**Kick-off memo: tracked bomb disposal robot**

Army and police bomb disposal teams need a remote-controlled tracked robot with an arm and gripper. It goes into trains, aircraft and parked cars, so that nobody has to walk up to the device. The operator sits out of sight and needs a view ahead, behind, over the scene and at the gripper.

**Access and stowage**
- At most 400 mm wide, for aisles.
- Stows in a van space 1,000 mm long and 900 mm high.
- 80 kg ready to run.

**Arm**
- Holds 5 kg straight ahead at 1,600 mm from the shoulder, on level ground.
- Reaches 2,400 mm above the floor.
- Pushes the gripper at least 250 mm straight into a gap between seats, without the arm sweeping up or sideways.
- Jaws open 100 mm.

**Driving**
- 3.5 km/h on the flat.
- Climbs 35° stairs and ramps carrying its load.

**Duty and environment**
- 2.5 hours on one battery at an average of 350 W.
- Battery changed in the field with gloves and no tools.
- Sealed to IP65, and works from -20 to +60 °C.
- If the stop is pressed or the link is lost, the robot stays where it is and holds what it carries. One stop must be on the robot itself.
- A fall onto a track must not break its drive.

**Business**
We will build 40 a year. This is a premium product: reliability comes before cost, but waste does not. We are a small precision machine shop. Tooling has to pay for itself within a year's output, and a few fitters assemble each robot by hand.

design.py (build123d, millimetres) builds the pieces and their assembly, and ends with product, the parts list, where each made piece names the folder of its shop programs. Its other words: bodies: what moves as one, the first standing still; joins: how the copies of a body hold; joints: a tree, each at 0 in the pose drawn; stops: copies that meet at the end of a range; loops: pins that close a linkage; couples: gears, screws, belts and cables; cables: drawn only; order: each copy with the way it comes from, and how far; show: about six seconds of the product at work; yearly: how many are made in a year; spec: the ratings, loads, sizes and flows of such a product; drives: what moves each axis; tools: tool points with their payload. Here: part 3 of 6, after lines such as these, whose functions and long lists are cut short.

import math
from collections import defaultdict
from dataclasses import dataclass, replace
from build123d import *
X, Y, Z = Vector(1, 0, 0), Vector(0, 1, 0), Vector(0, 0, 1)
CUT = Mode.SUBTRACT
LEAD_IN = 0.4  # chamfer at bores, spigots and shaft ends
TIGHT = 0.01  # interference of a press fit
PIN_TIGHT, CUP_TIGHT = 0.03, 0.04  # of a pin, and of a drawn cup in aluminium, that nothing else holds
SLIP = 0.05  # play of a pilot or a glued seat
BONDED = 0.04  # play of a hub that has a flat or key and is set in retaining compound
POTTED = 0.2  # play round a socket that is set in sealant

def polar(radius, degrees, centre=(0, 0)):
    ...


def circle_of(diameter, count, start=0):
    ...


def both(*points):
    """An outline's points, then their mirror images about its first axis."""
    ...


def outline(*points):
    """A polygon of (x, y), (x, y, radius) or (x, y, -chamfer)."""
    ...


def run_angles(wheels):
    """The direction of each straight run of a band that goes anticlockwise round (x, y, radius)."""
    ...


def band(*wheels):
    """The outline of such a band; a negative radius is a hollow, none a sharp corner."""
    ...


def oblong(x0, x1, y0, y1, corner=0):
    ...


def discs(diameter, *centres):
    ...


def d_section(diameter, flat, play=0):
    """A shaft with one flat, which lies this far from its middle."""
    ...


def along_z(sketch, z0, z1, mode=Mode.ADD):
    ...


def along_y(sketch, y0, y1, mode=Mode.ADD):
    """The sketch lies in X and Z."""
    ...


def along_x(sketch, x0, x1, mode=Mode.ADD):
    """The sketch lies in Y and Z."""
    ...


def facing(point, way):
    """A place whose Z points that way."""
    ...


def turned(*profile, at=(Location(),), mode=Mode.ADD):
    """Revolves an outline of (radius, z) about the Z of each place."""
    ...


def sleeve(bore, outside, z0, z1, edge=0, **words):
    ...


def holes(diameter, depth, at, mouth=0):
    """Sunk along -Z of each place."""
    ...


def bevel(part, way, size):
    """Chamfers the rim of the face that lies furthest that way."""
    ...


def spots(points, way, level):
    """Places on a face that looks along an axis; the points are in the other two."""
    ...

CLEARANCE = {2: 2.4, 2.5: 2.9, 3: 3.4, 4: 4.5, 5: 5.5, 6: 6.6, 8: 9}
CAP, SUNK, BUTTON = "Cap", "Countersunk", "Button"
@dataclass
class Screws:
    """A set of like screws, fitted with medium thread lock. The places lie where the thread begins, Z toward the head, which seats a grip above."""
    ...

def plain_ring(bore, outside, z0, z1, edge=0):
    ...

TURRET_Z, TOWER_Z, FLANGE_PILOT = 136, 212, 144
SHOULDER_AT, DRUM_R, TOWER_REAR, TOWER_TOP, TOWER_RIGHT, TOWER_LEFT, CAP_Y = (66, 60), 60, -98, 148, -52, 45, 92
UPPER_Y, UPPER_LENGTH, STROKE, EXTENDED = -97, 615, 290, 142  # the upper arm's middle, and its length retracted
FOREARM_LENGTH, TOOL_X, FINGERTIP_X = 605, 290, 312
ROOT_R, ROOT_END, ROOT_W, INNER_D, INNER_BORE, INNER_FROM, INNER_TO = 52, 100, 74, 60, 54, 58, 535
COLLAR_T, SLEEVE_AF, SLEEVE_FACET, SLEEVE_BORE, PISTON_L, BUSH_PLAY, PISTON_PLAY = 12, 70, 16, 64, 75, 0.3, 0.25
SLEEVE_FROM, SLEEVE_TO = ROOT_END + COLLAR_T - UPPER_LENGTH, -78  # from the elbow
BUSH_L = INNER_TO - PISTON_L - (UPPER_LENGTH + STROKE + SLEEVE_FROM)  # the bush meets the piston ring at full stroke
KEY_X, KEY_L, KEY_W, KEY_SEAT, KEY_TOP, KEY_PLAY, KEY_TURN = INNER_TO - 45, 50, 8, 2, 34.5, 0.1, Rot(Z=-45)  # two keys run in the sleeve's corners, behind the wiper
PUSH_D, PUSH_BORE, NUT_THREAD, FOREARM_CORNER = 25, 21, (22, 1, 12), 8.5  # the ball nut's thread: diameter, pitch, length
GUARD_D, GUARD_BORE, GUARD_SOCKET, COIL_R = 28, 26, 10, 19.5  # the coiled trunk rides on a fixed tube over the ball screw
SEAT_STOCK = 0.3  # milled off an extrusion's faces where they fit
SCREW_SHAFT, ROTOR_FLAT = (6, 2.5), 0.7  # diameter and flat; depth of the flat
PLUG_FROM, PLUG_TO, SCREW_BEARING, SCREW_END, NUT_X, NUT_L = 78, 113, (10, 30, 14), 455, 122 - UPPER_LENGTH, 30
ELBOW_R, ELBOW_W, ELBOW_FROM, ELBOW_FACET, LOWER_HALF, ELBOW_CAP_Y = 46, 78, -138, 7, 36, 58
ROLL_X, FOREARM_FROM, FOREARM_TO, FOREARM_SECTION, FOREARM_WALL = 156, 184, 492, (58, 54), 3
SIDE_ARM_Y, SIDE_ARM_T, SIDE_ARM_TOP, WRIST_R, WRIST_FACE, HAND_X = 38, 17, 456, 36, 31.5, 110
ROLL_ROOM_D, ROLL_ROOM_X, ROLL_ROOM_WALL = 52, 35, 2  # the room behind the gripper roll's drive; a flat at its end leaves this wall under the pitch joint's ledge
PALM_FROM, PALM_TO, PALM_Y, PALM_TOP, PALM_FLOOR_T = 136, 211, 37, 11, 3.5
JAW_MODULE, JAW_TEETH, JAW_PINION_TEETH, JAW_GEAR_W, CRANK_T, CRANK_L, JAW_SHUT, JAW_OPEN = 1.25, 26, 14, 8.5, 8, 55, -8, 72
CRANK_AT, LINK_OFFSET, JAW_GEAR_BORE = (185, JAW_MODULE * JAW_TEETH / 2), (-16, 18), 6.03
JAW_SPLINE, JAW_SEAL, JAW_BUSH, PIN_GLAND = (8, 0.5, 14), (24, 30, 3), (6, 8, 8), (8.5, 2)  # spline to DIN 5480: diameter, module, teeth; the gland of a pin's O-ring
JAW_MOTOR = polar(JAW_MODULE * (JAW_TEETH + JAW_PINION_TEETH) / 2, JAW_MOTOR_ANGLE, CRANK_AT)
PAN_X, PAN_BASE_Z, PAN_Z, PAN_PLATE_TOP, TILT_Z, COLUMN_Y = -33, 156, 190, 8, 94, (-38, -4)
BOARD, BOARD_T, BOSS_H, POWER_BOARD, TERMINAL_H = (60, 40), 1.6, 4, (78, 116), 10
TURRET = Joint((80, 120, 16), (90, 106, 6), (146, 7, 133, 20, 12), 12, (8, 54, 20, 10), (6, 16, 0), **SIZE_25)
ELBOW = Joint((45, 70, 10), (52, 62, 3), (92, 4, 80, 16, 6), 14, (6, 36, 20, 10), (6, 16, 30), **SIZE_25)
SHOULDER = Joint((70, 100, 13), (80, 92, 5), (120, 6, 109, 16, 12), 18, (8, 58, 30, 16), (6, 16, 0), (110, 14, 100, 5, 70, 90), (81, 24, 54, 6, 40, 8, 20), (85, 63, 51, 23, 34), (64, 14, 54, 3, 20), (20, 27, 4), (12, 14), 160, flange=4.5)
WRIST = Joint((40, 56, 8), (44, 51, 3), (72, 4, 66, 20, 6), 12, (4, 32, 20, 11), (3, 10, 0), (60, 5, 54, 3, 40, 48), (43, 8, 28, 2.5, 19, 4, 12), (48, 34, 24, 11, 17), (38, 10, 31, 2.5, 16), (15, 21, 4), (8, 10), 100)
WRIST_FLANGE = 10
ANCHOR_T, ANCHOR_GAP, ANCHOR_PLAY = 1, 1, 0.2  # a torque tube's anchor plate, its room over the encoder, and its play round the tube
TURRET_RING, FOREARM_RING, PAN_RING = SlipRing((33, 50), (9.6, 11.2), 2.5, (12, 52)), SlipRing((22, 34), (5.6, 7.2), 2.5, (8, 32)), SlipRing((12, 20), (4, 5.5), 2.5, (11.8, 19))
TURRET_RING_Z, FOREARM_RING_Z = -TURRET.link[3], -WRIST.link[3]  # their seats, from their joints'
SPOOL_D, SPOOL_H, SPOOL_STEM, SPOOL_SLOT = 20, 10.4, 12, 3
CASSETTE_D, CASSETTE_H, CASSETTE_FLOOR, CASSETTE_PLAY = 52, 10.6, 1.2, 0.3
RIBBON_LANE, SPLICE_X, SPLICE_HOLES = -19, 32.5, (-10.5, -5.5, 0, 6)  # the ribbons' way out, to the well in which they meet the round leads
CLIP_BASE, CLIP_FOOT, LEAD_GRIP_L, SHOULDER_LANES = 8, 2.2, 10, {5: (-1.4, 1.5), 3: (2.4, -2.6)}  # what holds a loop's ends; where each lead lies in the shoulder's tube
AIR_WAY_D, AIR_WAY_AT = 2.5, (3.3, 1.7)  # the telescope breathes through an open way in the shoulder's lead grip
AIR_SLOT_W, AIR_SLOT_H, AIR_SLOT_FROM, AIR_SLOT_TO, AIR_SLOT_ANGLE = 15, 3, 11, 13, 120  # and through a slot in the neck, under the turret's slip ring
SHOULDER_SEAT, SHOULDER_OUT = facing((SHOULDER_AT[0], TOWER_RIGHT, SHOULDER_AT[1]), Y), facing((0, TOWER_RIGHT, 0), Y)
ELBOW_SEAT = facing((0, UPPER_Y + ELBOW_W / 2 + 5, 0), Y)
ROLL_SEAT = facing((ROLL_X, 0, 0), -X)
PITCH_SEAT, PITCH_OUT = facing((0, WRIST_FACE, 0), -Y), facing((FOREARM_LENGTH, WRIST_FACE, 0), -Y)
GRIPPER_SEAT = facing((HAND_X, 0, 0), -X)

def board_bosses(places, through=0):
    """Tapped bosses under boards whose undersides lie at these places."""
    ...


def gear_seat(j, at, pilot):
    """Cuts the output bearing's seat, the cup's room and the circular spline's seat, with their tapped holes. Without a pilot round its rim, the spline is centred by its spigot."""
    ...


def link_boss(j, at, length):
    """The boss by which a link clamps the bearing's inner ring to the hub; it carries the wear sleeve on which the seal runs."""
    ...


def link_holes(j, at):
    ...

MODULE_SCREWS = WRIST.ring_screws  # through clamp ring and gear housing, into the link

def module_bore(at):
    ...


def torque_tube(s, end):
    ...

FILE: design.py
def anchor_screws(j, length):
    """The brake's screws, where they also hold an anchor plate, on spacers in the encoder reader's counterbores."""
    return replace(j.brake_screws, length=length, grip=j.end + ANCHOR_GAP + ANCHOR_T - j.brake_z, sink=0)


def anchor_plate(j, s):
    low, high = j.end + ANCHOR_GAP, j.end + ANCHOR_GAP + ANCHOR_T
    with BuildPart() as plate:
        for x, y in (eyes := [tuple(p.position)[:2] for p in j.brake_screws.places]):
            along_z(band((0, 0, s.tube[1] / 2 + 3.5), (x, y, 1.5 * j.brake[3])), low, high)
        holes(CLEARANCE[j.brake[3]], ANCHOR_T, spots(eyes, Z, high))
        holes(s.tube[1] + ANCHOR_PLAY, ANCHOR_T, [Pos(Z=high)])
    return plate.part


def anchor_spacer(j):
    return plain_ring(j.brake[3] + 0.2, 2 * j.brake[3], 0, j.brake_screws.sink + ANCHOR_GAP)


def make_turret_torque_tube():
    return torque_tube(TURRET_RING, TURRET.end + ANCHOR_GAP + ANCHOR_T - TURRET_RING_Z)


def make_turret_anchor_plate():
    return anchor_plate(TURRET, TURRET_RING)


def make_wrist_torque_tube():
    return torque_tube(FOREARM_RING, WRIST.end + ANCHOR_GAP + ANCHOR_T - FOREARM_RING_Z)


def make_wrist_anchor_plate():
    return anchor_plate(WRIST, FOREARM_RING)


def make_lead_grip():
    with BuildPart() as insert:  # holds the leads in the shoulder's tube, so that they turn with it; its slits are left out
        sleeve(0, SHOULDER.tube[0] + 0.08, 0, LEAD_GRIP_L, 0.5)
        for d, lane in SHOULDER_LANES.items():
            holes(d, LEAD_GRIP_L, spots([lane], Z, LEAD_GRIP_L))
        holes(AIR_WAY_D, LEAD_GRIP_L, spots([AIR_WAY_AT], Z, LEAD_GRIP_L))
    return insert.part


def lead_clip(d):
    half, eye = CLIP_BASE / 2, (0, CLIP_FOOT + d / 2)
    with BuildPart() as clip:  # the lead runs along X; the latch is left out
        along_z(oblong(-half, half, -half, half, 1), 0, 1)
        along_x(discs(d + 2, eye), -2, 2)
        along_x(discs(d, eye), -2, 2, CUT)
    return clip.part


# ---------------------------------------------------------------- turret, tower and pan-tilt camera
NECK_SCREWS = Screws(CAP, 6, 25, 12, spots([polar(42, a) for a in (120, 150, 180, 210, 240)], Z, 0))
NECK_DOWELS, NECK_IN_TOWER = [polar(42, a) for a in (-60, 60)], facing((0, 0, TURRET_Z - TOWER_Z), -Z)
CAP_SCREWS = Screws(CAP, 4, 16, 7, spots([(-84, 7), (-84, 142), (-4, 142), (16, 7)], Y, TOWER_LEFT), CAP_Y - TOWER_LEFT - 7)
SLOPE_AT = facing((20, -4, TOWER_TOP - 16), (1, 0, 1))
SLOPE_SCREWS = Screws(BUTTON, 3, 8, 3, spots([(x, y) for x in (-31, 31) for y in (-12, 12)], Z, 0))
PANEL_SCREWS = Screws(BUTTON, 3, 8, 2, spots([(y, z) for y in (-34, 28) for z in (26, 112)], -X, TOWER_REAR))
CLIPS = [facing((SHOULDER_AT[0] + polar(DRUM_R, a)[0], -24, SHOULDER_AT[1] + polar(DRUM_R, a)[1]), (polar(1, a)[0], 0, polar(1, a)[1])) for a in (75, 45)]
CLIP_SCREWS = Screws(BUTTON, 3, 10, 4, [Pos(X=-4), Pos(X=8)])
SIDE_SCREWS = Screws(BUTTON, 3, 6, 0, spots([(TOWER_REAR + 9, z) for z in (33, 81, 129)], -Y, TOWER_RIGHT))  # they shut the holes for a tool's bracket
LENS_AT, LENS_SCREWS = facing((34, 25, 0), X), Screws(SUNK, 2.5, 8, 3, spots([(x, y) for x in (-17.5, 17.5) for y in (-17.5, 17.5)], Z, 0))
ANTENNA, SPEAKER = (-105, 83), (-14, 78)
MAST_SCREWS = Screws(SUNK, 3, 10, 5, spots([(ANTENNA[1], z) for z in (42, 56)], -X, TOWER_REAR + 2))
FOOT_SCREWS = Screws(SUNK, 4, 12, PAN_BASE_Z - TOWER_TOP, spots([(x, y) for x in (-66, -3) for y in (-20, 20)], Z, TOWER_TOP))
PAN_BASE_SCREWS = Screws(CAP, 3, 8, 3, spots([(PAN_X + x, y) for x in (-40, 40) for y in (-33, 33)], Z, PAN_BASE_Z), PAN_Z - PAN_BASE_Z - 3)
SERVO_SCREWS = Screws(SUNK, 2.5, 8, 3, spots(circle_of(27, 4, 45), Z, 0))
HORN_SCREWS = Screws(CAP, 2.5, 8, 4, spots(circle_of(13, 4), Z, 4), 3)
PAN_SCREWS = replace(HORN_SCREWS, places=HORN_SCREWS.places[:3])  # the column stands on the fourth
SERVO_SHAFT, SERVO_GLAND = 19, (21.6, 2)  # each output turns in a greased O-ring, whose gland the servo's face closes
PAN_SERVO_AT, TILT_SERVO_AT = Pos(PAN_X, 0, PAN_Z - 3), facing((0, COLUMN_Y[1] - 3, TILT_Z), Y)
PAN_RING_AT, PAN_LEAD_HOLE = Pos(PAN_X, 0, TOWER_TOP), (PAN_X + 13, 0)  # the slip ring hangs under the camera's foot; the pan servo's lead passes beside it

COLUMN_SCREWS = Screws(SUNK, 3, 12, 7, spots([(-15, -18), (15, -18)], -Z, 8))
COLUMN_COVER_SCREWS = Screws(SUNK, 2.5, 8, 2.5, spots([(x, z) for x in (-27, 27) for z in (15, 49, 83, 117)], -Y, COLUMN_Y[0]))
CAMERA_COVER_SCREWS = Screws(SUNK, 2.5, 8, 2.5, spots([(x, z) for x in (-29, 29) for z in (-22, 22)], Y, 48))
TOWER_BOARDS = [facing((-42, CAP_Y - 3 - BOSS_H, z), -Y) for z in (44, 100)]
SHOULDER_CLIPS = {d: facing((0, CAP_Y - 3, z), -Y) for d, z in ((5, 68), (3, 84))}  # hold the outer ends of the shoulder's loops


def make_neck():
    height = TOWER_Z - TURRET_Z
    with BuildPart() as neck:
        turned((0, -8), (64, -8, -0.6), (64, -19), (48.5, -46), (48.5, -height, -LEAD_IN), (35.5, -height, -LEAD_IN), (35.5, -TURRET.link[3]), (0, -TURRET.link[3]))
        link_boss(TURRET, Location(), 8)
        link_holes(TURRET, Location())
        along_z(band(*((*polar(r, AIR_SLOT_ANGLE), AIR_SLOT_W / 2) for r in (AIR_SLOT_FROM, AIR_SLOT_TO))), TURRET_RING_Z, TURRET_RING_Z + AIR_SLOT_H, CUT)
        TURRET_RING.screws().moved(Pos(Z=TURRET_RING_Z)).tap(TURRET.link[3])
        NECK_SCREWS.seen_from(NECK_IN_TOWER).tap()
        holes(5 - TIGHT, 8, [NECK_IN_TOWER.inverse() * p for p in spots(NECK_DOWELS, Z, 0)])
    return neck.part


def make_tower():
    slope = 4 + TOWER_TOP  # X + Z along the sloping face
    hollow = (slope + 10 * math.sqrt(2) - 126.1, 126.1)
    with BuildPart() as tower:
        along_y(band((TOWER_REAR + 10, 10, 10), (*SHOULDER_AT, DRUM_R), (*hollow, -10), (4, TOWER_TOP, 0), (TOWER_REAR + 10, TOWER_TOP - 10, 10)), TOWER_RIGHT, TOWER_LEFT)
        along_x(outline((TOWER_RIGHT, TOWER_TOP - 4), (TOWER_RIGHT + 4, TOWER_TOP), (TOWER_RIGHT, TOWER_TOP)), TOWER_REAR, SHOULDER_AT[0], CUT)
        along_y(outline((TOWER_REAR + 7, NECK_SCREWS.grip, 10), (14, NECK_SCREWS.grip, 10), (2, 45, 40), (2, 80, 40), (16, 110, 10), (-8, TOWER_TOP - 11, 10), (TOWER_REAR + 7, TOWER_TOP - 11, 10)), TOWER_RIGHT + 10, TOWER_LEFT, CUT)
        gear_seat(SHOULDER, SHOULDER_SEAT, TOWER_LEFT - TOWER_RIGHT - SHOULDER.spline_z)
        SHOULDER.ring_screws.moved(SHOULDER_SEAT).tap()
        along_z(oblong(-50, -14, -42, 42, 5.5), TOWER_TOP - 11, TOWER_TOP, CUT)  # for the neck's screws and the camera's cable
        holes(24, NECK_SCREWS.grip, [Pos(-18, 0, NECK_SCREWS.grip)])
        holes(5.02, 8, spots(NECK_DOWELS, -Z, 0))
        NECK_SCREWS.clear()
        for screws in (CAP_SCREWS, FOOT_SCREWS, SIDE_SCREWS, SLOPE_SCREWS.moved(SLOPE_AT), *(CLIP_SCREWS.moved(p) for p in CLIPS)):
            screws.tap()
        PANEL_SCREWS.tap(7)
        holes(5.5, 7, spots([SPEAKER], -X, TOWER_REAR))
    return tower.part


def make_tower_cap():
    rear, nose = TOWER_REAR + 2, DRUM_R - 1.5
    with BuildPart() as cap:
        along_y(band((rear + 5, 6.5, 5), (*SHOULDER_AT, nose), (46, 122, -6), (37, 134, 3), (26, TOWER_TOP - 4.5, 3), (rear + 5, TOWER_TOP - 6.5, 5)), TOWER_LEFT, CAP_Y)
        bevel(cap, Y, 1.5)
        along_y(band((rear + 14, 19, 6), (33, 7, -6), (*SHOULDER_AT, nose - 3), (27, 112, -6), (-2, 130, 6), (rear + 14, 130, 6)), TOWER_LEFT, CAP_Y - 3, CUT)
        board_bosses(TOWER_BOARDS)
        CAP_SCREWS.clear()
        MAST_SCREWS.tap(8)
        holes(5.5, 8, spots([(ANTENNA[1], 22)], -X, rear))
        holes(9, 6, spots([(64, 128)], X, 42))  # blind, for a tool's firing socket
    return cap.part


def make_service_plate():
    with BuildPart() as plate:
        along_z(oblong(-36, 36, -17, 17, 5), 0, SLOPE_SCREWS.grip)
        SLOPE_SCREWS.clear()
    return plate.part


def make_tower_panel():
    with BuildPart() as panel:
        along_x(oblong(-40, 34, 20, 118, 4), TOWER_REAR - PANEL_SCREWS.grip, TOWER_REAR)
        holes(5.5, PANEL_SCREWS.grip, spots([SPEAKER], X, TOWER_REAR))
        PANEL_SCREWS.clear()
    return panel.part


def make_loudspeaker():
    with BuildPart() as speaker:
        along_x(oblong(-30, 2, 60, 96, 4), TOWER_REAR - 12, TOWER_REAR - PANEL_SCREWS.grip)
        holes(24, 1.5, spots([SPEAKER], -X, TOWER_REAR - 12))
    return speaker.part


def make_cable_clip():
    with BuildPart() as clip:  # holds a tool's firing lead
        along_x(outline((-9, -2), (9, -2), (9, 18, 8), (-9, 18, 8)), -24, 26)
        along_x(discs(2 * DRUM_R, (0, -DRUM_R)), -24, 26, CUT)
        along_x(outline((-5, 4, 1), (5, 4, 1), (5, 14, 3), (3.1, 15), (3.1, 19), (-3.1, 19), (-3.1, 15), (-5, 14, 3)), -24, 26, CUT)
        CLIP_SCREWS.clear()
    return clip.part


def make_antenna_bracket():
    back, front = TOWER_REAR + 2, ANTENNA[0] - 8
    with BuildPart() as bracket:
        along_y(outline((back, 28), (back, 72), (front, 72, 2), (front, 63, 2), (back - 5, 63, 3.2), (back - 5, 36, 3.2), (front, 36, 2), (front, 28, 2)), ANTENNA[1] - 8, ANTENNA[1] + 8)
        holes(7 + SLIP, 44, spots([ANTENNA], Z, 72))
        MAST_SCREWS.clear()
    return bracket.part


def make_antenna():
    with BuildPart() as antenna:
        turned((0, 28), (3.5, 28), (3.5, 36), (3.5, 72), (5, 72), (5, 80), (4.5, 82), (4.5, 238), (8, 244), (8, 389, 4), (0, 389))
    return antenna.part


def make_camera_foot():
    with BuildPart() as foot:
        along_z(oblong(PAN_X - 46, PAN_X + 46, -39, 39, 4), TOWER_TOP + 4, PAN_BASE_Z)
        along_z(oblong(-74, 3, -44, 44, 4), TOWER_TOP, TOWER_TOP + 4)
        holes(12, PAN_BASE_Z - TOWER_TOP, [Pos(PAN_X, 0, PAN_BASE_Z)])
        holes(4.5, PAN_BASE_Z - TOWER_TOP, spots([PAN_LEAD_HOLE], Z, PAN_BASE_Z))
        PAN_RING.screws().moved(PAN_RING_AT).tap(PAN_BASE_Z - TOWER_TOP)
        FOOT_SCREWS.clear()
        PAN_BASE_SCREWS.tap(8)
    return foot.part


def servo_seat(at):
    holes(SERVO_SHAFT + 0.5, SERVO_SCREWS.grip, [at * Rot(X=180)])
    holes(*SERVO_GLAND, [at * Rot(X=180)])
    SERVO_SCREWS.moved(at).clear()


def make_pan_base():
    with BuildPart() as base:
        along_z(oblong(PAN_X - 45, PAN_X + 45, -38, 38, 3), PAN_BASE_Z, PAN_Z)
        bevel(base, Z, 1)
        along_z(oblong(PAN_X - 47, PAN_X + 47, -40, 40, 4), PAN_BASE_Z, PAN_BASE_Z + 7)
        along_z(oblong(PAN_X - 36, PAN_X + 36, -35, 35, 14), PAN_BASE_Z, PAN_Z - 3, CUT)
        servo_seat(PAN_SERVO_AT)
        PAN_BASE_SCREWS.clear()
    return base.part


def make_camera_servo():
    with BuildPart() as case:
        turned((3, -22), (16, -22, -0.5), (16, 0), (SERVO_SHAFT / 2 + SLIP, 0), (SERVO_SHAFT / 2 + SLIP, -6), (3, -6))
        SERVO_SCREWS.tap()
    return case.part


def make_camera_servo_output():
    with BuildPart() as flange:
        sleeve(6, SERVO_SHAFT, -5.9, 4, 0.3)
        HORN_SCREWS.tap()
    return flange.part


def make_pan_plate():
    with BuildPart() as plate:
        sleeve(PAN_RING.tube[1] - PIN_TIGHT, 60, 1, PAN_PLATE_TOP, 0.6)
        PAN_SCREWS.moved(Pos(Z=-3)).clear()
        COLUMN_SCREWS.clear()
    return plate.part


def make_pan_torque_tube():
    return torque_tube(PAN_RING, PAN_Z + PAN_PLATE_TOP - TOWER_TOP)


def make_camera_column():
    with BuildPart() as column:
        along_y(oblong(-32, 32, 8, 123, 8), *COLUMN_Y)
        along_y(oblong(-23, 23, 18, 119, 6), COLUMN_Y[0], COLUMN_Y[1] - 3, CUT)
        servo_seat(TILT_SERVO_AT)
        along_y(oblong(-5.5, 5.5, 0, 26, 3.2), -17, COLUMN_Y[1], CUT)  # the cables are potted here
        COLUMN_SCREWS.tap(10)
        COLUMN_COVER_SCREWS.tap()
    return column.part


def make_column_cover():
    with BuildPart() as cover:
        along_y(oblong(-32, 32, 8, 123, 8), COLUMN_Y[0] - 2.5, COLUMN_Y[0])
        COLUMN_COVER_SCREWS.clear()
    return cover.part


def make_zoom_housing():
    wall = COLUMN_Y[1] + 1
    with BuildPart() as housing:
        along_y(oblong(-34, 34, -27, 27, 4), wall, 48)
        along_y(outline(*both((31, 8, 5.2), (25, 24, 5.2), (-25, 24, 5.2), (-31, 8, 5.2))), wall + 7, 48, CUT)
        holes(6.2, 7, [facing((0, wall + 7, 0), Y)])
        holes(25, 12, [LENS_AT])
        LENS_SCREWS.moved(LENS_AT).tap(8)
        HORN_SCREWS.moved(facing((0, COLUMN_Y[1] - 3, 0), Y)).clear()
        CAMERA_COVER_SCREWS.tap()
    return housing.part


def make_zoom_cover():
    with BuildPart() as cover:
        along_y(oblong(-34, 34, -27, 27, 4), 48, 50.5)
        CAMERA_COVER_SCREWS.clear()
    return cover.part


def make_zoom_camera():
    with BuildPart() as block:
        along_y(oblong(-22, 24, -24, 14, 2), 10, 42)
    return block.part


def make_zoom_lens():
    with BuildPart() as lens:
        along_z(oblong(-23, 23, -23, 23, 9), 0, 3)
        turned((0, -3), (12.45, -3), (12.45, 0), (20, 0), (20, 8, -1), (17, 8), (16, 5), (0, 5))
        LENS_SCREWS.clear()
    return lens.part


# ---------------------------------------------------------------- upper arm and telescope
ROOT_IN, ROOT_OUT = UPPER_Y + ROOT_W / 2, UPPER_Y - ROOT_W / 2
ALONG_UPPER = facing((0, UPPER_Y, 0), X)  # Z along the arm, Y up
COVER_SEAT, COVER_STEP = ROOT_OUT + 9, 56  # the root's cover lies in a step, so that an upright track passes it
ROOT_COVER_T, ROOT_RING_T = 11, 5
ROOT_COVER_SCREWS = Screws(CAP, 3, 12, 5, spots(both((44, 47), (4, 47), polar(47, 132), (-47, 0)), -Y, COVER_SEAT))
ROOT_FACE_SCREWS = Screws(BUTTON, 3, 6, 0, spots(both((-14, 18), (30, 18)), -Y, COVER_SEAT - ROOT_COVER_T + 0.8), 0.8)  # they shut the holes for a tool's bracket
TUBE_SCREWS = Screws(SUNK, 5, 20, ROOT_W / 2 - INNER_BORE / 2, [facing((*polar(INNER_BORE / 2, a), 88.5), polar(1, a)) for a in range(0, 360, 90)])
SCREW_MOTOR_SCREWS = Screws(CAP, 3, 10, 4, spots([polar(20, a) for a in (-45, 45, 225)], -Z, PLUG_FROM))
CABLE_LANE = polar(20, 135)
COLLAR_SCREWS = Screws(CAP, 3, 16, 8.5, spots(circle_of(70.4, 4, 30), -Z, SLEEVE_FROM), 3.5)
FACET_R = (SLEEVE_AF - SLEEVE_FACET) / math.sqrt(2)
SLEEVE_SCREWS = Screws(SUNK, 4, 16, round((ELBOW_W - ELBOW_FACET) / math.sqrt(2) - FACET_R, 2), [facing((*polar(FACET_R - SEAT_STOCK, a), x), polar(1, a)) for a in (135, 315) for x in (-125, -91)], SEAT_STOCK)
PUSH_END = SLEEVE_TO + 24
PUSH_SCREW = Screws(SUNK, 5, 60, ELBOW_W / 2 + PUSH_D / 2, spots([(0, PUSH_END - 11)], -Y, PUSH_D / 2))
UPPER_COVER_SEAT, UPPER_COVER_END = UPPER_Y - ELBOW_W / 2 + 3, -75
UPPER_COVER_SCREWS = Screws(SUNK, 3, 10, 3, spots(both((-68, 29.5), polar(37.2, 100), polar(37.2, 35)), -Y, UPPER_COVER_SEAT))
UPPER_BOARD = facing((-14, UPPER_COVER_SEAT + BOSS_H, 0), Y)
UPPER_POCKET = ((0, 0, 33), (-39, 14, 10), (-39, -14, 10))
POCKET_WALL = run_angles(UPPER_POCKET)[0] - 90  # the way from the elbow's axis to the pocket's flat walls
LOOP_CLIPS = {d: ELBOW_SEAT * Rot(Z=side * POCKET_WALL) * facing((UPPER_POCKET[0][2], side * 5, -53), -X) for d, side in ((5, 1), (4, -1))}  # hold the elbow's loops on those walls
READER_CLIPS = {d: ELBOW_SEAT * Rot(Z=angle) * Pos(16.5, y, ELBOW.end) for d, angle, y in ((5, 5, -1.7), (4, 214, -3))}  # and on the encoder reader


def make_arm_root():
    end = ROOT_END - ROOT_RING_T
    with BuildPart() as root:
        along_y(band((0, 0, ROOT_R), (58, 3 - ROOT_R, 3), (80, -ROOT_W / 2 - 10, -10), (end - 1, 1 - ROOT_W / 2, 1), (end - 1, ROOT_W / 2 - 1, 1), (80, ROOT_W / 2 + 10, -10), (58, ROOT_R - 3, 3)), ROOT_OUT, ROOT_IN)
        sleeve(0, ROOT_W - 3, end, ROOT_END, at=[ALONG_UPPER])
        holes(2.2, 3, [ALONG_UPPER * facing((*polar((ROOT_W - 3) / 2, a), end + ROOT_RING_T / 2), polar(1, a)) for a in (215, 225)])  # for a marker plate's pins
        along_y(oblong(-ROOT_R - 1, COVER_STEP + 0.2, -ROOT_R - 1, ROOT_R + 1), ROOT_OUT, COVER_SEAT, CUT)
        link_boss(SHOULDER, SHOULDER_OUT, TOWER_RIGHT - ROOT_IN)
        along_y(band((0, 0, 38), (42, -18, 10), (42, 18, 10)), ROOT_OUT, TOWER_RIGHT - SHOULDER.link[3], CUT)
        holes(INNER_D + SLIP, ROOT_END - INNER_FROM, [ALONG_UPPER * Pos(Z=ROOT_END)], 0.6)
        sleeve(0, INNER_BORE, 40, INNER_FROM, at=[ALONG_UPPER], mode=CUT)
        link_holes(SHOULDER, SHOULDER_OUT)
        TUBE_SCREWS.moved(ALONG_UPPER).clear()
        ROOT_COVER_SCREWS.tap()
    return root.part


def make_root_cover():
    face, ledge, r = COVER_SEAT - ROOT_COVER_T, COVER_SEAT - ROOT_COVER_SCREWS.grip, ROOT_R - 8.5
    with BuildPart() as cover:
        along_y(band((0, 0, r), (62, 4 - r, 4), (78, -30, 4), (78, 30, 4), (62, r - 4, 4)), face, COVER_SEAT)
        bevel(cover, -Y, 1)
        along_y(band((0, 0, ROOT_R - 1), (COVER_STEP, 5 - ROOT_R, 4), (COVER_STEP, ROOT_R - 5, 4)), ledge, COVER_SEAT)
        along_y(oblong(COVER_STEP, ROOT_END, -ROOT_R, ROOT_R), ROOT_OUT, COVER_SEAT, CUT)
        along_y(band((0, 0, 38), (42, -18, 10), (42, 18, 10)), face + 6, COVER_SEAT, CUT)
        ROOT_COVER_SCREWS.clear()
        ROOT_FACE_SCREWS.tap(6)
        for place in ROOT_FACE_SCREWS.places:
            holes(6.3, ROOT_FACE_SCREWS.sink, [place * Pos(Z=ROOT_FACE_SCREWS.sink)])
    return cover.part


def key_shape(play, y0, y1, mode, sides=(-1, 1)):
    length, width = KEY_L + play, KEY_W + play
    with BuildSketch() as slot:
        with Locations((0, KEY_X)):
            SlotOverall(length, width, rotation=90)
    for side in sides:
        along_y(slot.sketch, *sorted((side * y0, side * y1)), mode)


def make_inner_tube():
    with BuildPart() as tube:  # ground; the telescope breathes through the cables' way, and the hull's vent
        sleeve(INNER_BORE, INNER_D, INNER_FROM, INNER_TO)
        key_shape(2 * BONDED, INNER_D / 2 - KEY_SEAT, INNER_D, CUT)
        replace(TUBE_SCREWS, places=[p * Pos(Z=-1) for p in TUBE_SCREWS.places], grip=TUBE_SCREWS.grip + 1).seen_from(KEY_TURN).clear()
    return tube.part


def make_piston_ring():
    bore, r = INNER_D / 2 + SLIP, (SLEEVE_BORE - PISTON_PLAY) / 2
    with BuildPart() as ring:  # the keys hold it on the tube; it runs in grease, as the bush does
        turned((bore, INNER_TO - PISTON_L, -0.3), (r, INNER_TO - PISTON_L, -LEAD_IN), (r, INNER_TO + 1.5, -LEAD_IN), (INNER_BORE / 2, INNER_TO + 1.5, -1.2), (INNER_BORE / 2, INNER_TO), (bore, INNER_TO))
        key_shape(2 * BONDED, 0, INNER_D, CUT)
    return ring.part


def make_guide_bush():
    bore, r, end = (INNER_D + BUSH_PLAY) / 2, SLEEVE_BORE / 2 + 0.04, SLEEVE_FROM + BUSH_L
    with BuildPart() as bush:  # the collar holds its flange
        turned((bore, SLEEVE_FROM - 2, -0.3), (32.45, SLEEVE_FROM - 2), (32.45, SLEEVE_FROM), (r, SLEEVE_FROM), (r, end, -0.3), (bore, end, -0.3))
    return bush.part


def make_screw_mount():
    r, seat, socket, mouth = (INNER_BORE - 0.3) / 2, SCREW_BEARING[1] / 2, GUARD_D / 2 + SLIP, PLUG_TO + GUARD_SOCKET
    with BuildPart() as plug:
        turned((seat, PLUG_FROM, -LEAD_IN), (r, PLUG_FROM, -0.6), (r, PLUG_TO, -0.6), (socket + 1.4, PLUG_TO), (socket + 1.4, mouth, -0.6), (socket, mouth, -0.3), (socket, PLUG_TO), (seat - 2.5, PLUG_TO), (seat - 2.5, PLUG_TO - 2), (seat, PLUG_TO - 2))
        holes(8.2, PLUG_TO - PLUG_FROM, spots([CABLE_LANE], Z, PLUG_TO))
        TUBE_SCREWS.tap(INNER_BORE / 2 - seat + 0.3)
        SCREW_MOTOR_SCREWS.tap()
    return plug.part


def make_screw_gearmotor():
    seat, end = (SCREW_BEARING[1] - SLIP) / 2, PLUG_TO - 2 - SCREW_BEARING[2]
    with BuildPart() as case:
        turned((0, 14), (15, 14, -1), (15, 44), (16, 44), (16, PLUG_FROM - 4), (23.5, PLUG_FROM - 4), (23.5, PLUG_FROM), (seat, PLUG_FROM), (seat, end, -LEAD_IN), (11.5, end), (11.5, PLUG_FROM), (3.05, PLUG_FROM), (3.05, PLUG_FROM - 8), (0, PLUG_FROM - 8))
        along_z(discs(9, CABLE_LANE, polar(23, 135)), PLUG_FROM - 4, PLUG_FROM, CUT)
        SCREW_MOTOR_SCREWS.clear()
    return case.part


def make_screw_gearmotor_shaft():
    with BuildPart() as shaft:
        sleeve(0, 6, PLUG_FROM - 7.9, PLUG_FROM + 4)
        along_z(d_section(*SCREW_SHAFT), PLUG_FROM + 4, PLUG_FROM + 18)
    return shaft.part


def make_ball_screw():
    with BuildPart() as screw:
        turned((0, PLUG_FROM + 6), (5, PLUG_FROM + 6, -0.5), (5, PLUG_TO - 2), (7, PLUG_TO - 2), (7, PLUG_TO + 3), (6, PLUG_TO + 3), (6, SCREW_END, -1), (0, SCREW_END))
        along_z(d_section(*SCREW_SHAFT, 0.02), PLUG_FROM + 6, PLUG_FROM + 19, CUT)
    return screw.part


def make_screw_lock_nut():
    return plain_ring(10, 18, PLUG_TO - 21, PLUG_TO - 16, 0.5)


def make_ball_nut():
    with BuildPart() as nut:
        r, end = NUT_THREAD[0] / 2, NUT_X + NUT_THREAD[2]
        turned((6.05, NUT_X - 3), (12.5, NUT_X - 3, -0.5), (12.5, NUT_X), (r, NUT_X), (r, end, -0.5), (10.2, end), (10.2, NUT_X + NUT_L, -0.5), (6.05, NUT_X + NUT_L))
    return nut.part


def make_push_tube():
    with BuildPart() as tube:
        sleeve(PUSH_BORE, PUSH_D, NUT_X, PUSH_END)
        holes(NUT_THREAD[0], NUT_THREAD[2] + 2, [facing((0, 0, NUT_X), -Z)])
        holes(CLEARANCE[5], 27, [p * Pos(Z=26) for p in PUSH_SCREW.places])
    return tube.part


def make_guard_tube():
    bore, r, end = GUARD_BORE / 2, GUARD_D / 2, SCREW_END + 5
    with BuildPart() as tube:  # the push tube slides in it, and the coil rides up its tapered nose
        turned((bore, PLUG_TO), (r, PLUG_TO), (r, end - 4), (bore + 0.3, end), (bore, end))
    return tube.part


def sleeve_corners(play=0):
    half, corner = SLEEVE_AF / 2 + play, SLEEVE_AF / 2 - SLEEVE_FACET + play * 0.414
    return both(*((x, y, 8.5 + play) for x, y in ((half, corner), (corner, half), (-corner, half), (-half, corner))))


def keyways(stock=0):
    wide, deep = (KEY_W + KEY_PLAY) / 2 - stock, KEY_TOP + 0.3 - stock
    return KEY_TURN * oblong(-wide, wide, -deep, deep, -0.4)


def make_sleeve(bore=SLEEVE_BORE, key_stock=0):
    with BuildPart() as tube:  # an extrusion; its bore is honed, its keyways are broached and its seat in the elbow is milled
        along_z(outline(*sleeve_corners()), SLEEVE_FROM, ELBOW_FROM - 1)
        along_z(outline(*sleeve_corners(-SEAT_STOCK)), ELBOW_FROM - 1, SLEEVE_TO)
        along_z(discs(bore) + keyways(key_stock), SLEEVE_FROM, SLEEVE_TO, CUT)
        COLLAR_SCREWS.tap()
        SLEEVE_SCREWS.tap(6.5)
    return tube.part


def make_collar():
    low = SLEEVE_FROM - COLLAR_T
    with BuildPart() as collar:
        turned((30.4, low, -LEAD_IN), (39.5, low, -1), (39.5, low + 5), (38.5, low + 5), (38.5, low + 7), (39.5, low + 7), (39.5, SLEEVE_FROM, -0.6), (32.5, SLEEVE_FROM), (32.5, SLEEVE_FROM - 6), (30.4, SLEEVE_FROM - 6))
        COLLAR_SCREWS.clear()
    return collar.part


def make_wiper():
    return plain_ring(INNER_D, 65, SLEEVE_FROM - 6, SLEEVE_FROM - 2)


def make_guide_key():
    with BuildPart() as key:
        key_shape(0, INNER_D / 2 - KEY_SEAT, KEY_TOP, Mode.ADD, [1])
    return key.part


def upper_pocket():
    return band(*UPPER_POCKET)


def make_upper_elbow_housing():
    half, inner, outer = ELBOW_W / 2, UPPER_Y + ELBOW_W / 2, UPPER_Y - ELBOW_W / 2
    with BuildPart() as housing:
        along_y(band((0, 0, ELBOW_R), (-45, half + 40, -40), (ELBOW_FROM, half, 0), (ELBOW_FROM, -half, 0), (-45, -half - 40, -40)), outer, inner)
        chamfer([e for way in (0, -1) for e in housing.faces().sort_by(Axis.Y)[way].edges() if e.center().X > ELBOW_FROM + 1], ELBOW_FACET)
        along_y(oblong(UPPER_COVER_END - 0.3, ELBOW_R, -ELBOW_R, ELBOW_R), outer, UPPER_COVER_SEAT, CUT)  # the cover lies flush, so that an upright track passes it
        link_boss(ELBOW, ELBOW_SEAT, 5)
        along_y(upper_pocket(), outer, ELBOW_SEAT.position.Y - ELBOW.link[3], CUT)
        along_x(Pos(X=UPPER_Y) * outline(*sleeve_corners(SLIP - SEAT_STOCK)), ELBOW_FROM, SLEEVE_TO, CUT)
        holes(PUSH_D + 3 * SLIP, PUSH_END - SLEEVE_TO, [ALONG_UPPER * facing((0, 0, SLEEVE_TO), -Z)], LEAD_IN)
        sleeve(0, 9, SLEEVE_TO, -38, at=[ALONG_UPPER * Pos(*CABLE_LANE)], mode=CUT)
        link_holes(ELBOW, ELBOW_SEAT)
        SLEEVE_SCREWS.moved(ALONG_UPPER).clear()
        PUSH_SCREW.moved(ALONG_UPPER).clear()
        replace(PUSH_SCREW, places=[p * Pos(Z=0.5) for p in PUSH_SCREW.places], grip=PUSH_SCREW.grip - 0.5).moved(ALONG_UPPER).tap()
        UPPER_COVER_SCREWS.tap()
    return housing.part


def make_upper_elbow_cover():
    inset, half, end = ELBOW_FACET - UPPER_COVER_SCREWS.grip + 0.5, ELBOW_W / 2, UPPER_COVER_END + 2
    with BuildPart() as cover:
        along_y(band((0, 0, ELBOW_R - inset), (-45, half + 40, -40 - inset), (end, half - inset - 2, 2), (end, inset + 2 - half, 2), (-45, -half - 40, -40 - inset)), UPPER_Y - half, UPPER_COVER_SEAT)
        board_bosses([UPPER_BOARD])
        UPPER_COVER_SCREWS.clear()
    return cover.part


# ---------------------------------------------------------------- elbow, forearm and wrist
LOWER_END = ROLL_X - WRIST_FLANGE
ELBOW_CAP_SCREWS = Screws(CAP, 3, 10, 4, spots([(x, z) for x in (52, 100) for z in (-27, 27)], Y, LOWER_HALF), ELBOW_CAP_Y - LOWER_HALF - 4)
ELBOW_BOARD = facing((68, ELBOW_CAP_Y - 2.5 - BOSS_H, 0), -Y)
TEST_PLUG = Screws(SUNK, 3, 6, 2, spots([(-19, 0)], Y, ELBOW_CAP_Y - 2))  # shuts the port for the leak test
EYE_SCREWS = Screws(CAP, 3, 12, 7, spots([(0, -19), (0, 19)], Z, 0), 45)  # a camera housing's, through its plinth
ELBOW_EYE_AT, WRIST_EYE_AT, EYE_HOLE = Pos(74, 0, LOWER_HALF), Pos(74, 0, WRIST_R), Pos(X=-20)
SEAT_WALL, ADAPTER_TO, END_FROM, LEAD_HOLE = FOREARM_WALL - SEAT_STOCK, FOREARM_FROM + 22, 438, (SIDE_ARM_TOP + 10, 18)  # the leads' hole: place and diameter
SPIGOT_INSET = SEAT_WALL + SLIP
ADAPTER_SCREWS = Screws(SUNK, 4, 10, SPIGOT_INSET, [p for side in (-1, 1) for p in spots([(196, -15), (196, 15)], Y * side, side * (FOREARM_SECTION[0] / 2 - SPIGOT_INSET))])
SIDE_ARM_SCREWS = Screws(CAP, 5, 25, 14 + SPIGOT_INSET, spots([(x, z) for x in (448, 482) for z in (-14, 14)], Y, FOREARM_SECTION[0] / 2 - SPIGOT_INSET))
CONNECTOR_X, CONNECTOR_Y, CONNECTOR_L, CONNECTOR_LANES = 535, 47.5, 26, (-16.5, -5.5, 5.5, 16.5)  # the wrist's four leads part under the side arm's cover
SIDE_COVER_SCREWS = Screws(SUNK, 2.5, 8, 3, spots([(SIDE_ARM_TOP - 25.5, 0), (505, -27), (505, 27), (575, -29), (575, 29), (FOREARM_LENGTH + 29, 0)], Y, SIDE_ARM_Y + SIDE_ARM_T))
FOREARM_FLOOR = FOREARM_WALL - FOREARM_SECTION[1] / 2
CARRIER_SCREWS = Screws(SUNK, 3, 6, FOREARM_WALL, spots([(x, y) for x in (280, 348) for y in (-12, 12)], -Z, FOREARM_FLOOR))
FOREARM_BOARDS = [Pos(x, 0, FOREARM_FLOOR + 3 + BOSS_H) for x in (246, 314, 382)]
WRIST_CAP_SCREWS = Screws(CAP, 2.5, 10, 5, spots([polar(33, 120), polar(33, 240), (52, -28), (52, 28)], -Y, -WRIST_R), 11)


def make_lower_elbow_housing():
    face, neck = ELBOW_SEAT.position.Y, 118
    with BuildPart() as housing:
        along_y(band((0, 0, ELBOW_R), (46, -LOWER_HALF - 20, -20), (neck, -LOWER_HALF, 0), (neck, LOWER_HALF, 0), (46, LOWER_HALF + 20, -20)), -LOWER_HALF, LOWER_HALF)
        along_y(discs(2 * ELBOW_R), face, -LOWER_HALF)
        along_x(discs(2 * WRIST_R - 0.2), neck, LOWER_END)
        gear_seat(ELBOW, ELBOW_SEAT, LOWER_HALF - face - ELBOW.spline_z)
        ELBOW.ring_screws.moved(ELBOW_SEAT).tap()
        module_bore(ROLL_SEAT)
        along_y(oblong(48, 100, -22, 22, 9), -22, LOWER_HALF, CUT)
        along_y(oblong(24, 70, -22, 22, 8.5), 12, LOWER_HALF, CUT)
        along_x(discs(47), 84, 100, CUT)
        holes(5.5, 18, [ELBOW_EYE_AT * EYE_HOLE])
        ELBOW_CAP_SCREWS.tap()
        EYE_SCREWS.moved(ELBOW_EYE_AT).tap()
    return housing.part


def make_elbow_cap():
    with BuildPart() as cap:
        along_y(band((0, 0, 32.5), (104, -25, 6), (104, 25, 6)), LOWER_HALF, ELBOW_CAP_Y)
        bevel(cap, Y, 1.5)
        along_y(band((0, 0, ELBOW_R - 0.5), (46, -LOWER_HALF - 20, -20.5), (108, -31.5, 4), (108, 31.5, 4), (46, LOWER_HALF + 20, -20.5)), LOWER_HALF, LOWER_HALF + 2.5)
        along_y(band((0, 0, 30), (38, -32.5, -10), (98, -17, 5.5), (98, 17, 5.5), (38, 32.5, -10)), LOWER_HALF, ELBOW_CAP_Y - 2.5, CUT)
        board_bosses([ELBOW_BOARD])
        sleeve(0, 8, -4, 0, at=TEST_PLUG.places)
        TEST_PLUG.clear()
        TEST_PLUG.tap(4)
        ELBOW_CAP_SCREWS.clear()
    return cap.part


def make_camera_plinth():
    with BuildPart() as plinth:
        along_z(oblong(-28, 38, -23, 23, 4), 0, 4)
        holes(5.5, 4, [Pos(Z=4) * EYE_HOLE])
        EYE_SCREWS.clear()
    return plinth.part


def eye_housing(profile, half, ceiling, lens):
    """A fixed camera's housing, which its plinth closes; the lens looks along X."""
    with BuildPart() as housing:
        along_y(profile, -half, half)
        for way in (Y, -Y):
            bevel(housing, way, 1.5)
        along_z(oblong(-24, lens[0] - EYE_WALL, -14, 14, 5.5), 4, ceiling, CUT)
        holes(22, 2, spots([(0, lens[1])], X, lens[0]))
        holes(14, EYE_WALL + 1, spots([(0, lens[1])], X, lens[0]))
        EYE_SCREWS.clear()
    return housing.part


ELBOW_LENS, WRIST_LENS, EYE_WALL = (38, 24), (42, 16), 7


def make_elbow_camera_housing():
    return eye_housing(outline((-36, 4, 4), (ELBOW_LENS[0], 4, 3), (ELBOW_LENS[0], 46, 3), (-52, 46, 6), (-52, 12, 4)), 26, 43, ELBOW_LENS)


def make_wrist_camera_housing():
    return eye_housing(outline((-36, 4, 3), (WRIST_LENS[0], 4, 3), (WRIST_LENS[0], 38, 3), (2, 40, 10), (-36, 20, 4)), 24, 23, WRIST_LENS)


def make_board_camera():
    with BuildPart() as camera:
        along_z(oblong(-8, 8, -6, 6, 1), -EYE_WALL - 20, -EYE_WALL)
    return camera.part

def forearm_section(inset=0):
    (wide, high), corner = (v / 2 - inset for v in FOREARM_SECTION), FOREARM_CORNER - inset
    return oblong(-wide, wide, -high, high, corner)


def make_forearm_adapter():
    with BuildPart() as adapter:
        turned((0, ROLL_X - FOREARM_FROM), (35, ROLL_X - FOREARM_FROM), (35, -6.5, -1), (0, -6.5), at=[ROLL_SEAT])
        link_boss(WRIST, ROLL_SEAT, 6.5)
        along_x(forearm_section(SPIGOT_INSET), FOREARM_FROM, ADAPTER_TO)
        along_x(discs(41), ROLL_X + WRIST.link[3], ADAPTER_TO, CUT)
        link_holes(WRIST, ROLL_SEAT)
        FOREARM_RING.screws().moved(ROLL_SEAT * Pos(Z=FOREARM_RING_Z)).tap(WRIST.link[3])
        ADAPTER_SCREWS.tap(15)
    return adapter.part


def make_forearm():
    with BuildPart() as tube:
        along_x(forearm_section(), FOREARM_FROM, FOREARM_TO)
        along_x(forearm_section(FOREARM_WALL), FOREARM_FROM, FOREARM_TO, CUT)
        for seat in ((FOREARM_FROM, ADAPTER_TO + 1), (END_FROM - 1, FOREARM_TO)):
            along_x(forearm_section(SEAT_WALL), *seat, CUT)
        holes(LEAD_HOLE[1], FOREARM_SECTION[0], spots([(LEAD_HOLE[0], 0)], Y, FOREARM_SECTION[0] / 2))
        for screws in (ADAPTER_SCREWS, SIDE_ARM_SCREWS, CARRIER_SCREWS):
            screws.clear()
    return tube.part


def make_board_carrier():
    with BuildPart() as carrier:
        along_z(oblong(212, 416, -20, 20, 3), FOREARM_FLOOR, FOREARM_FLOOR + 3)
        board_bosses(FOREARM_BOARDS, through=3 + BOSS_H)
        CARRIER_SCREWS.tap(3)
    return carrier.part


def make_forearm_end():
    with BuildPart() as block:
        along_x(forearm_section(), FOREARM_TO, FOREARM_TO + 4)
        bevel(block, X, 1.5)
        along_x(forearm_section(SPIGOT_INSET), END_FROM, FOREARM_TO)
        along_x(oblong(-23, 14, -20, 20, 9), END_FROM, FOREARM_TO - 2, CUT)
        x, r = LEAD_HOLE[0], LEAD_HOLE[1] / 2
        along_y(band((END_FROM - r, 0, r), (x, 0, r)), 0, FOREARM_SECTION[0] / 2, CUT)  # open, so that the block slides past the leads
        SIDE_ARM_SCREWS.tap(14)
    return block.part


def make_forearm_plug():
    with BuildPart() as plug:
        turned((0, 0.2 - SEAT_WALL), (LEAD_HOLE[1] / 2 - SLIP, 0.2 - SEAT_WALL, -LEAD_IN), (LEAD_HOLE[1] / 2 - SLIP, 0), (18, 0), (18, 12, -2), (0, 12))
    return plug.part


def side_arm_outline():
    return band((SIDE_ARM_TOP, 0, 29), (FOREARM_LENGTH, 0, 34))


def make_side_arm():
    floor = WRIST_FACE + WRIST.link[3]
    with BuildPart() as arm:
        along_y(side_arm_outline(), SIDE_ARM_Y, SIDE_ARM_Y + SIDE_ARM_T)
        along_y(oblong(436, FOREARM_TO, -20, 20, 8), FOREARM_SECTION[0] / 2, SIDE_ARM_Y)
        link_boss(WRIST, PITCH_OUT, SIDE_ARM_Y - WRIST_FACE)
        along_y(band((SIDE_ARM_TOP, 0, 22), (FOREARM_LENGTH, 0, 25)), floor + 0.5, SIDE_ARM_Y + SIDE_ARM_T, CUT)
        along_y(discs(42, (FOREARM_LENGTH, 0)), floor, floor + 1, CUT)
        holes(LEAD_HOLE[1], 20, spots([(LEAD_HOLE[0], 0)], Y, floor + 1))
        link_holes(WRIST, PITCH_OUT)
        SIDE_ARM_SCREWS.clear()
        SIDE_COVER_SCREWS.tap()
    return arm.part


def make_wrist_connector():
    with BuildPart() as connector:  # plug and socket are drawn in one
        along_x(oblong(CONNECTOR_Y - 4.5, CONNECTOR_Y + 4.5, -5, 5, 1), CONNECTOR_X - CONNECTOR_L / 2, CONNECTOR_X + CONNECTOR_L / 2)
    return connector.part


def make_side_arm_cover():
    with BuildPart() as cover:
        along_y(side_arm_outline(), SIDE_ARM_Y + SIDE_ARM_T, SIDE_ARM_Y + SIDE_ARM_T + 3)
        SIDE_COVER_SCREWS.clear()
    return cover.part


def make_wrist_body():
    front, ledge, step = HAND_X - WRIST_FLANGE, WRIST_FACE - WRIST_FLANGE, WRIST_R + 2
    flatted = fillet(d_section(ROLL_ROOM_D, ledge - ROLL_ROOM_WALL).vertices(), 8.5)
    with BuildPart() as body:
        along_y(band((0, 0, WRIST_R), (front, -WRIST_R, 0), (front, WRIST_R, 0)), -WRIST_R, ledge)
        along_y(oblong(step, front, -WRIST_R, WRIST_R), ledge, WRIST_R)
        chamfer(body.edges().filter_by(Axis.X).group_by(Axis.Y)[-1], 5)
        holes(WRIST.spline[0] + SLIP, ledge + WRIST_R, [facing((0, ledge, 0), Y)], LEAD_IN)
        MODULE_SCREWS.moved(PITCH_SEAT).tap()
        module_bore(GRIPPER_SEAT)
        along_x(discs(ROLL_ROOM_D), step + ROLL_ROOM_WALL, front, CUT)
        along_x(flatted, ROLL_ROOM_X, step + ROLL_ROOM_WALL, CUT)
        along_y(oblong(14, 46, -13, 13, 5.5), -WRIST_R, 6, CUT)  # the cables' way from the pitch joint to the roll joint
        holes(5.5, 12, [WRIST_EYE_AT * EYE_HOLE])
        WRIST_CAP_SCREWS.tap()
        EYE_SCREWS.moved(WRIST_EYE_AT).tap()
    return body.part


def wrist_cap_pocket(inset=0):
    return band((0, 0, 28 - inset), (44, -12, 10 - inset), (44, 12, 10 - inset))


def make_wrist_cap():
    with BuildPart() as cap:
        along_y(band((0, 0, WRIST_R), (52, -30, 6), (52, 30, 6)), -WRIST_R - 16, -WRIST_R)
        bevel(cap, -Y, 2)
        along_y(wrist_cap_pocket(), -WRIST_R - 13.5, -WRIST_R, CUT)
        WRIST_CAP_SCREWS.clear()
    return cap.part


def make_ribbon_cassette():
    well = (SPLICE_X - 4, SPLICE_X + 7)
    with BuildPart() as tray:  # it lies on the encoder reader; the wrist's cap closes it, and keeps it from turning
        along_z(wrist_cap_pocket(CASSETTE_PLAY) & oblong(-WRIST_R, well[1] + 2, -WRIST_R, WRIST_R), 0, CASSETTE_H)
        along_z(discs(CASSETTE_D) + oblong(0, SPLICE_X, RIBBON_LANE - 1, RIBBON_LANE + 1) + oblong(*well, RIBBON_LANE - 1, -RIBBON_LANE, 2), CASSETTE_FLOOR, CASSETTE_H, CUT)
        fillet([e for e in tray.edges().filter_by(Axis.Z) if abs(e.center().Y - RIBBON_LANE - 1) < 0.01 and e.center().X < SPLICE_X], 2)  # the lips of the ribbons' way
        holes(SPOOL_D + 1.5, CASSETTE_FLOOR, [Pos(Z=CASSETTE_FLOOR)])
        holes(3.4, CASSETTE_FLOOR, [Pos(SPLICE_X, y, CASSETTE_FLOOR) for y in SPLICE_HOLES])
    return tray.part


def make_ribbon_spool():
    r, stem = SPOOL_D / 2, (WRIST.tube[0] - POTTED) / 2
    with BuildPart() as spool:  # its stem is set in the cable tube with epoxy; the ribbons are folded over in its slot, and potted there
        turned((0, -SPOOL_STEM), (stem, -SPOOL_STEM, -LEAD_IN), (stem, 0), (r, 0), (r, SPOOL_H, -LEAD_IN), (0, SPOOL_H))
        along_z(outline(*both((r, r / 2), (0.65 * r, SPOOL_SLOT / 2, 4), (-stem - 0.5, SPOOL_SLOT / 2, 1))), -SPOOL_STEM, SPOOL_H, CUT)
    return spool.part


# ---------------------------------------------------------------- gripper
COUPLING_SCREWS = Screws(BUTTON, 4, 12, 5.5, [facing((130, *polar(20.5, a)), (0, *polar(1, a))) for a in (90, 210, 330)])
SLOT_Z, GEAR_TOP, JAW_LEAD = CRANK_T / 2 + 0.3, -CRANK_T / 2, (155, -20)  # cranks and links swing in one slot, between the palm and the gear case
CHAMBER_TOP = -SLOT_Z - JAW_SEAL[2] - 0.9  # the gears run in grease, in a closed chamber
CASE_BOTTOM = CHAMBER_TOP - JAW_GEAR_W - 1.2
FLOOR_Z, JAW_GEAR_Z = CASE_BOTTOM - PALM_FLOOR_T, CASE_BOTTOM + 0.2
SLIP_RING_X, KEEL_TO, KEEL_Y, KEEL_Z = 126, 148, 9, -8.5  # the slip ring lies in a blind bore in the palm's keel
FLOOR_SCREWS = Screws(CAP, 3, 25, -SLOT_Z - FLOOR_Z, spots([*both((142, 20), (156, 31)), (206, 0)], -Z, -SLOT_Z))
JAW_MOTOR_SCREWS = Screws(SUNK, 3, 8, PALM_FLOOR_T, spots(circle_of(30, 4, 45), Z, 0))
LINK_PIN, GEAR_DOWELS, GEAR_DOWEL_Z = (CRANK_AT[0] + LINK_OFFSET[0], CRANK_AT[1] + LINK_OFFSET[1]), [(-8, 0), (8, 0)], -12
JAW_PIN, PAD_L, PAD_GAP = JAW_BUSH[0], 20, 22  # a pipe sits between a finger's two pads as in a vee
PAD_FACE = -CRANK_AT[1] - CRANK_L * math.sin(math.radians(JAW_SHUT))  # from the finger's pin; the pads meet when the jaws are shut
FINGER_L = round(FINGERTIP_X - CRANK_AT[0] - CRANK_L)


def make_gripper_collar():
    with BuildPart() as collar:
        turned((0, -6.5), (26, -6.5, -1), (26, HAND_X - PALM_FROM, -LEAD_IN), (20.5, HAND_X - PALM_FROM, -LEAD_IN), (20.5, -WRIST.link[3]), (0, -WRIST.link[3]))
        link_boss(WRIST, Location(), 6.5)
        link_holes(WRIST, Location())
        replace(COUPLING_SCREWS, places=[p * Pos(Z=-0.5) for p in COUPLING_SCREWS.places], grip=6).seen_from(GRIPPER_SEAT).clear()
    return collar.part


def palm_outline(start):
    return outline(*both((PALM_TO, 9, 6), (200, 33.5, 12), (181, LINK_PIN[1] + 7, 8), (164, LINK_PIN[1] + 7, 8), (156, PALM_Y, 8.5), (start, PALM_Y, 3)))


def make_palm():
    slot = outline(*both((220, 4), (220, 45), (161, 45), (161, 25, 3.2), (KEEL_TO, 23, 3.2)), (202.8, -4, 3.2), (202.8, 4, 3.2))
    with BuildPart() as palm:
        along_z(palm_outline(PALM_FROM), -SLOT_Z, PALM_TOP)
        along_x(discs(41 - SLIP), SLIP_RING_X, PALM_FROM)
        along_z(outline(*both((KEEL_TO, KEEL_Y, 4), (PALM_FROM, KEEL_Y))), KEEL_Z, -SLOT_Z)
        along_z(slot, -SLOT_Z, SLOT_Z, CUT)
        holes(12, KEEL_TO - 3 - SLIP_RING_X, spots([(0, 0)], -X, SLIP_RING_X))
        holes(3.2, KEEL_TO - SLIP_RING_X, spots([(0, 0)], -X, SLIP_RING_X))  # the motor's lead is potted here
        holes(JAW_PIN - PIN_TIGHT, PALM_TOP - SLOT_Z, spots(both(CRANK_AT, LINK_PIN), Z, PALM_TOP))
        COUPLING_SCREWS.tap()
        FLOOR_SCREWS.tap()
    return palm.part


def make_gear_case():
    tip = lambda teeth: JAW_MODULE * (teeth + 2) + 1.4
    with BuildPart() as case:
        along_z(palm_outline(PALM_FROM + 1), CASE_BOTTOM, -SLOT_Z)
        along_z(oblong(SLIP_RING_X, KEEL_TO + 0.3, -KEEL_Y - 0.3, KEEL_Y + 0.3, 3.2), KEEL_Z - 0.3, -SLOT_Z, CUT)
        along_z(discs(tip(JAW_TEETH), *both(CRANK_AT)) + discs(tip(JAW_PINION_TEETH), JAW_MOTOR), CASE_BOTTOM, CHAMBER_TOP, CUT)
        holes(JAW_SEAL[1], JAW_SEAL[2], spots(both(CRANK_AT), Z, -SLOT_Z), 0.3)
        holes(JAW_SEAL[1] - 3, -SLOT_Z - CHAMBER_TOP, spots(both(CRANK_AT), Z, -SLOT_Z))
        holes(JAW_PIN + 0.02, 7, spots(both(LINK_PIN), Z, -SLOT_Z))
        holes(3.2, -SLOT_Z - CASE_BOTTOM, spots([JAW_LEAD], Z, -SLOT_Z))
        FLOOR_SCREWS.clear()
    return case.part
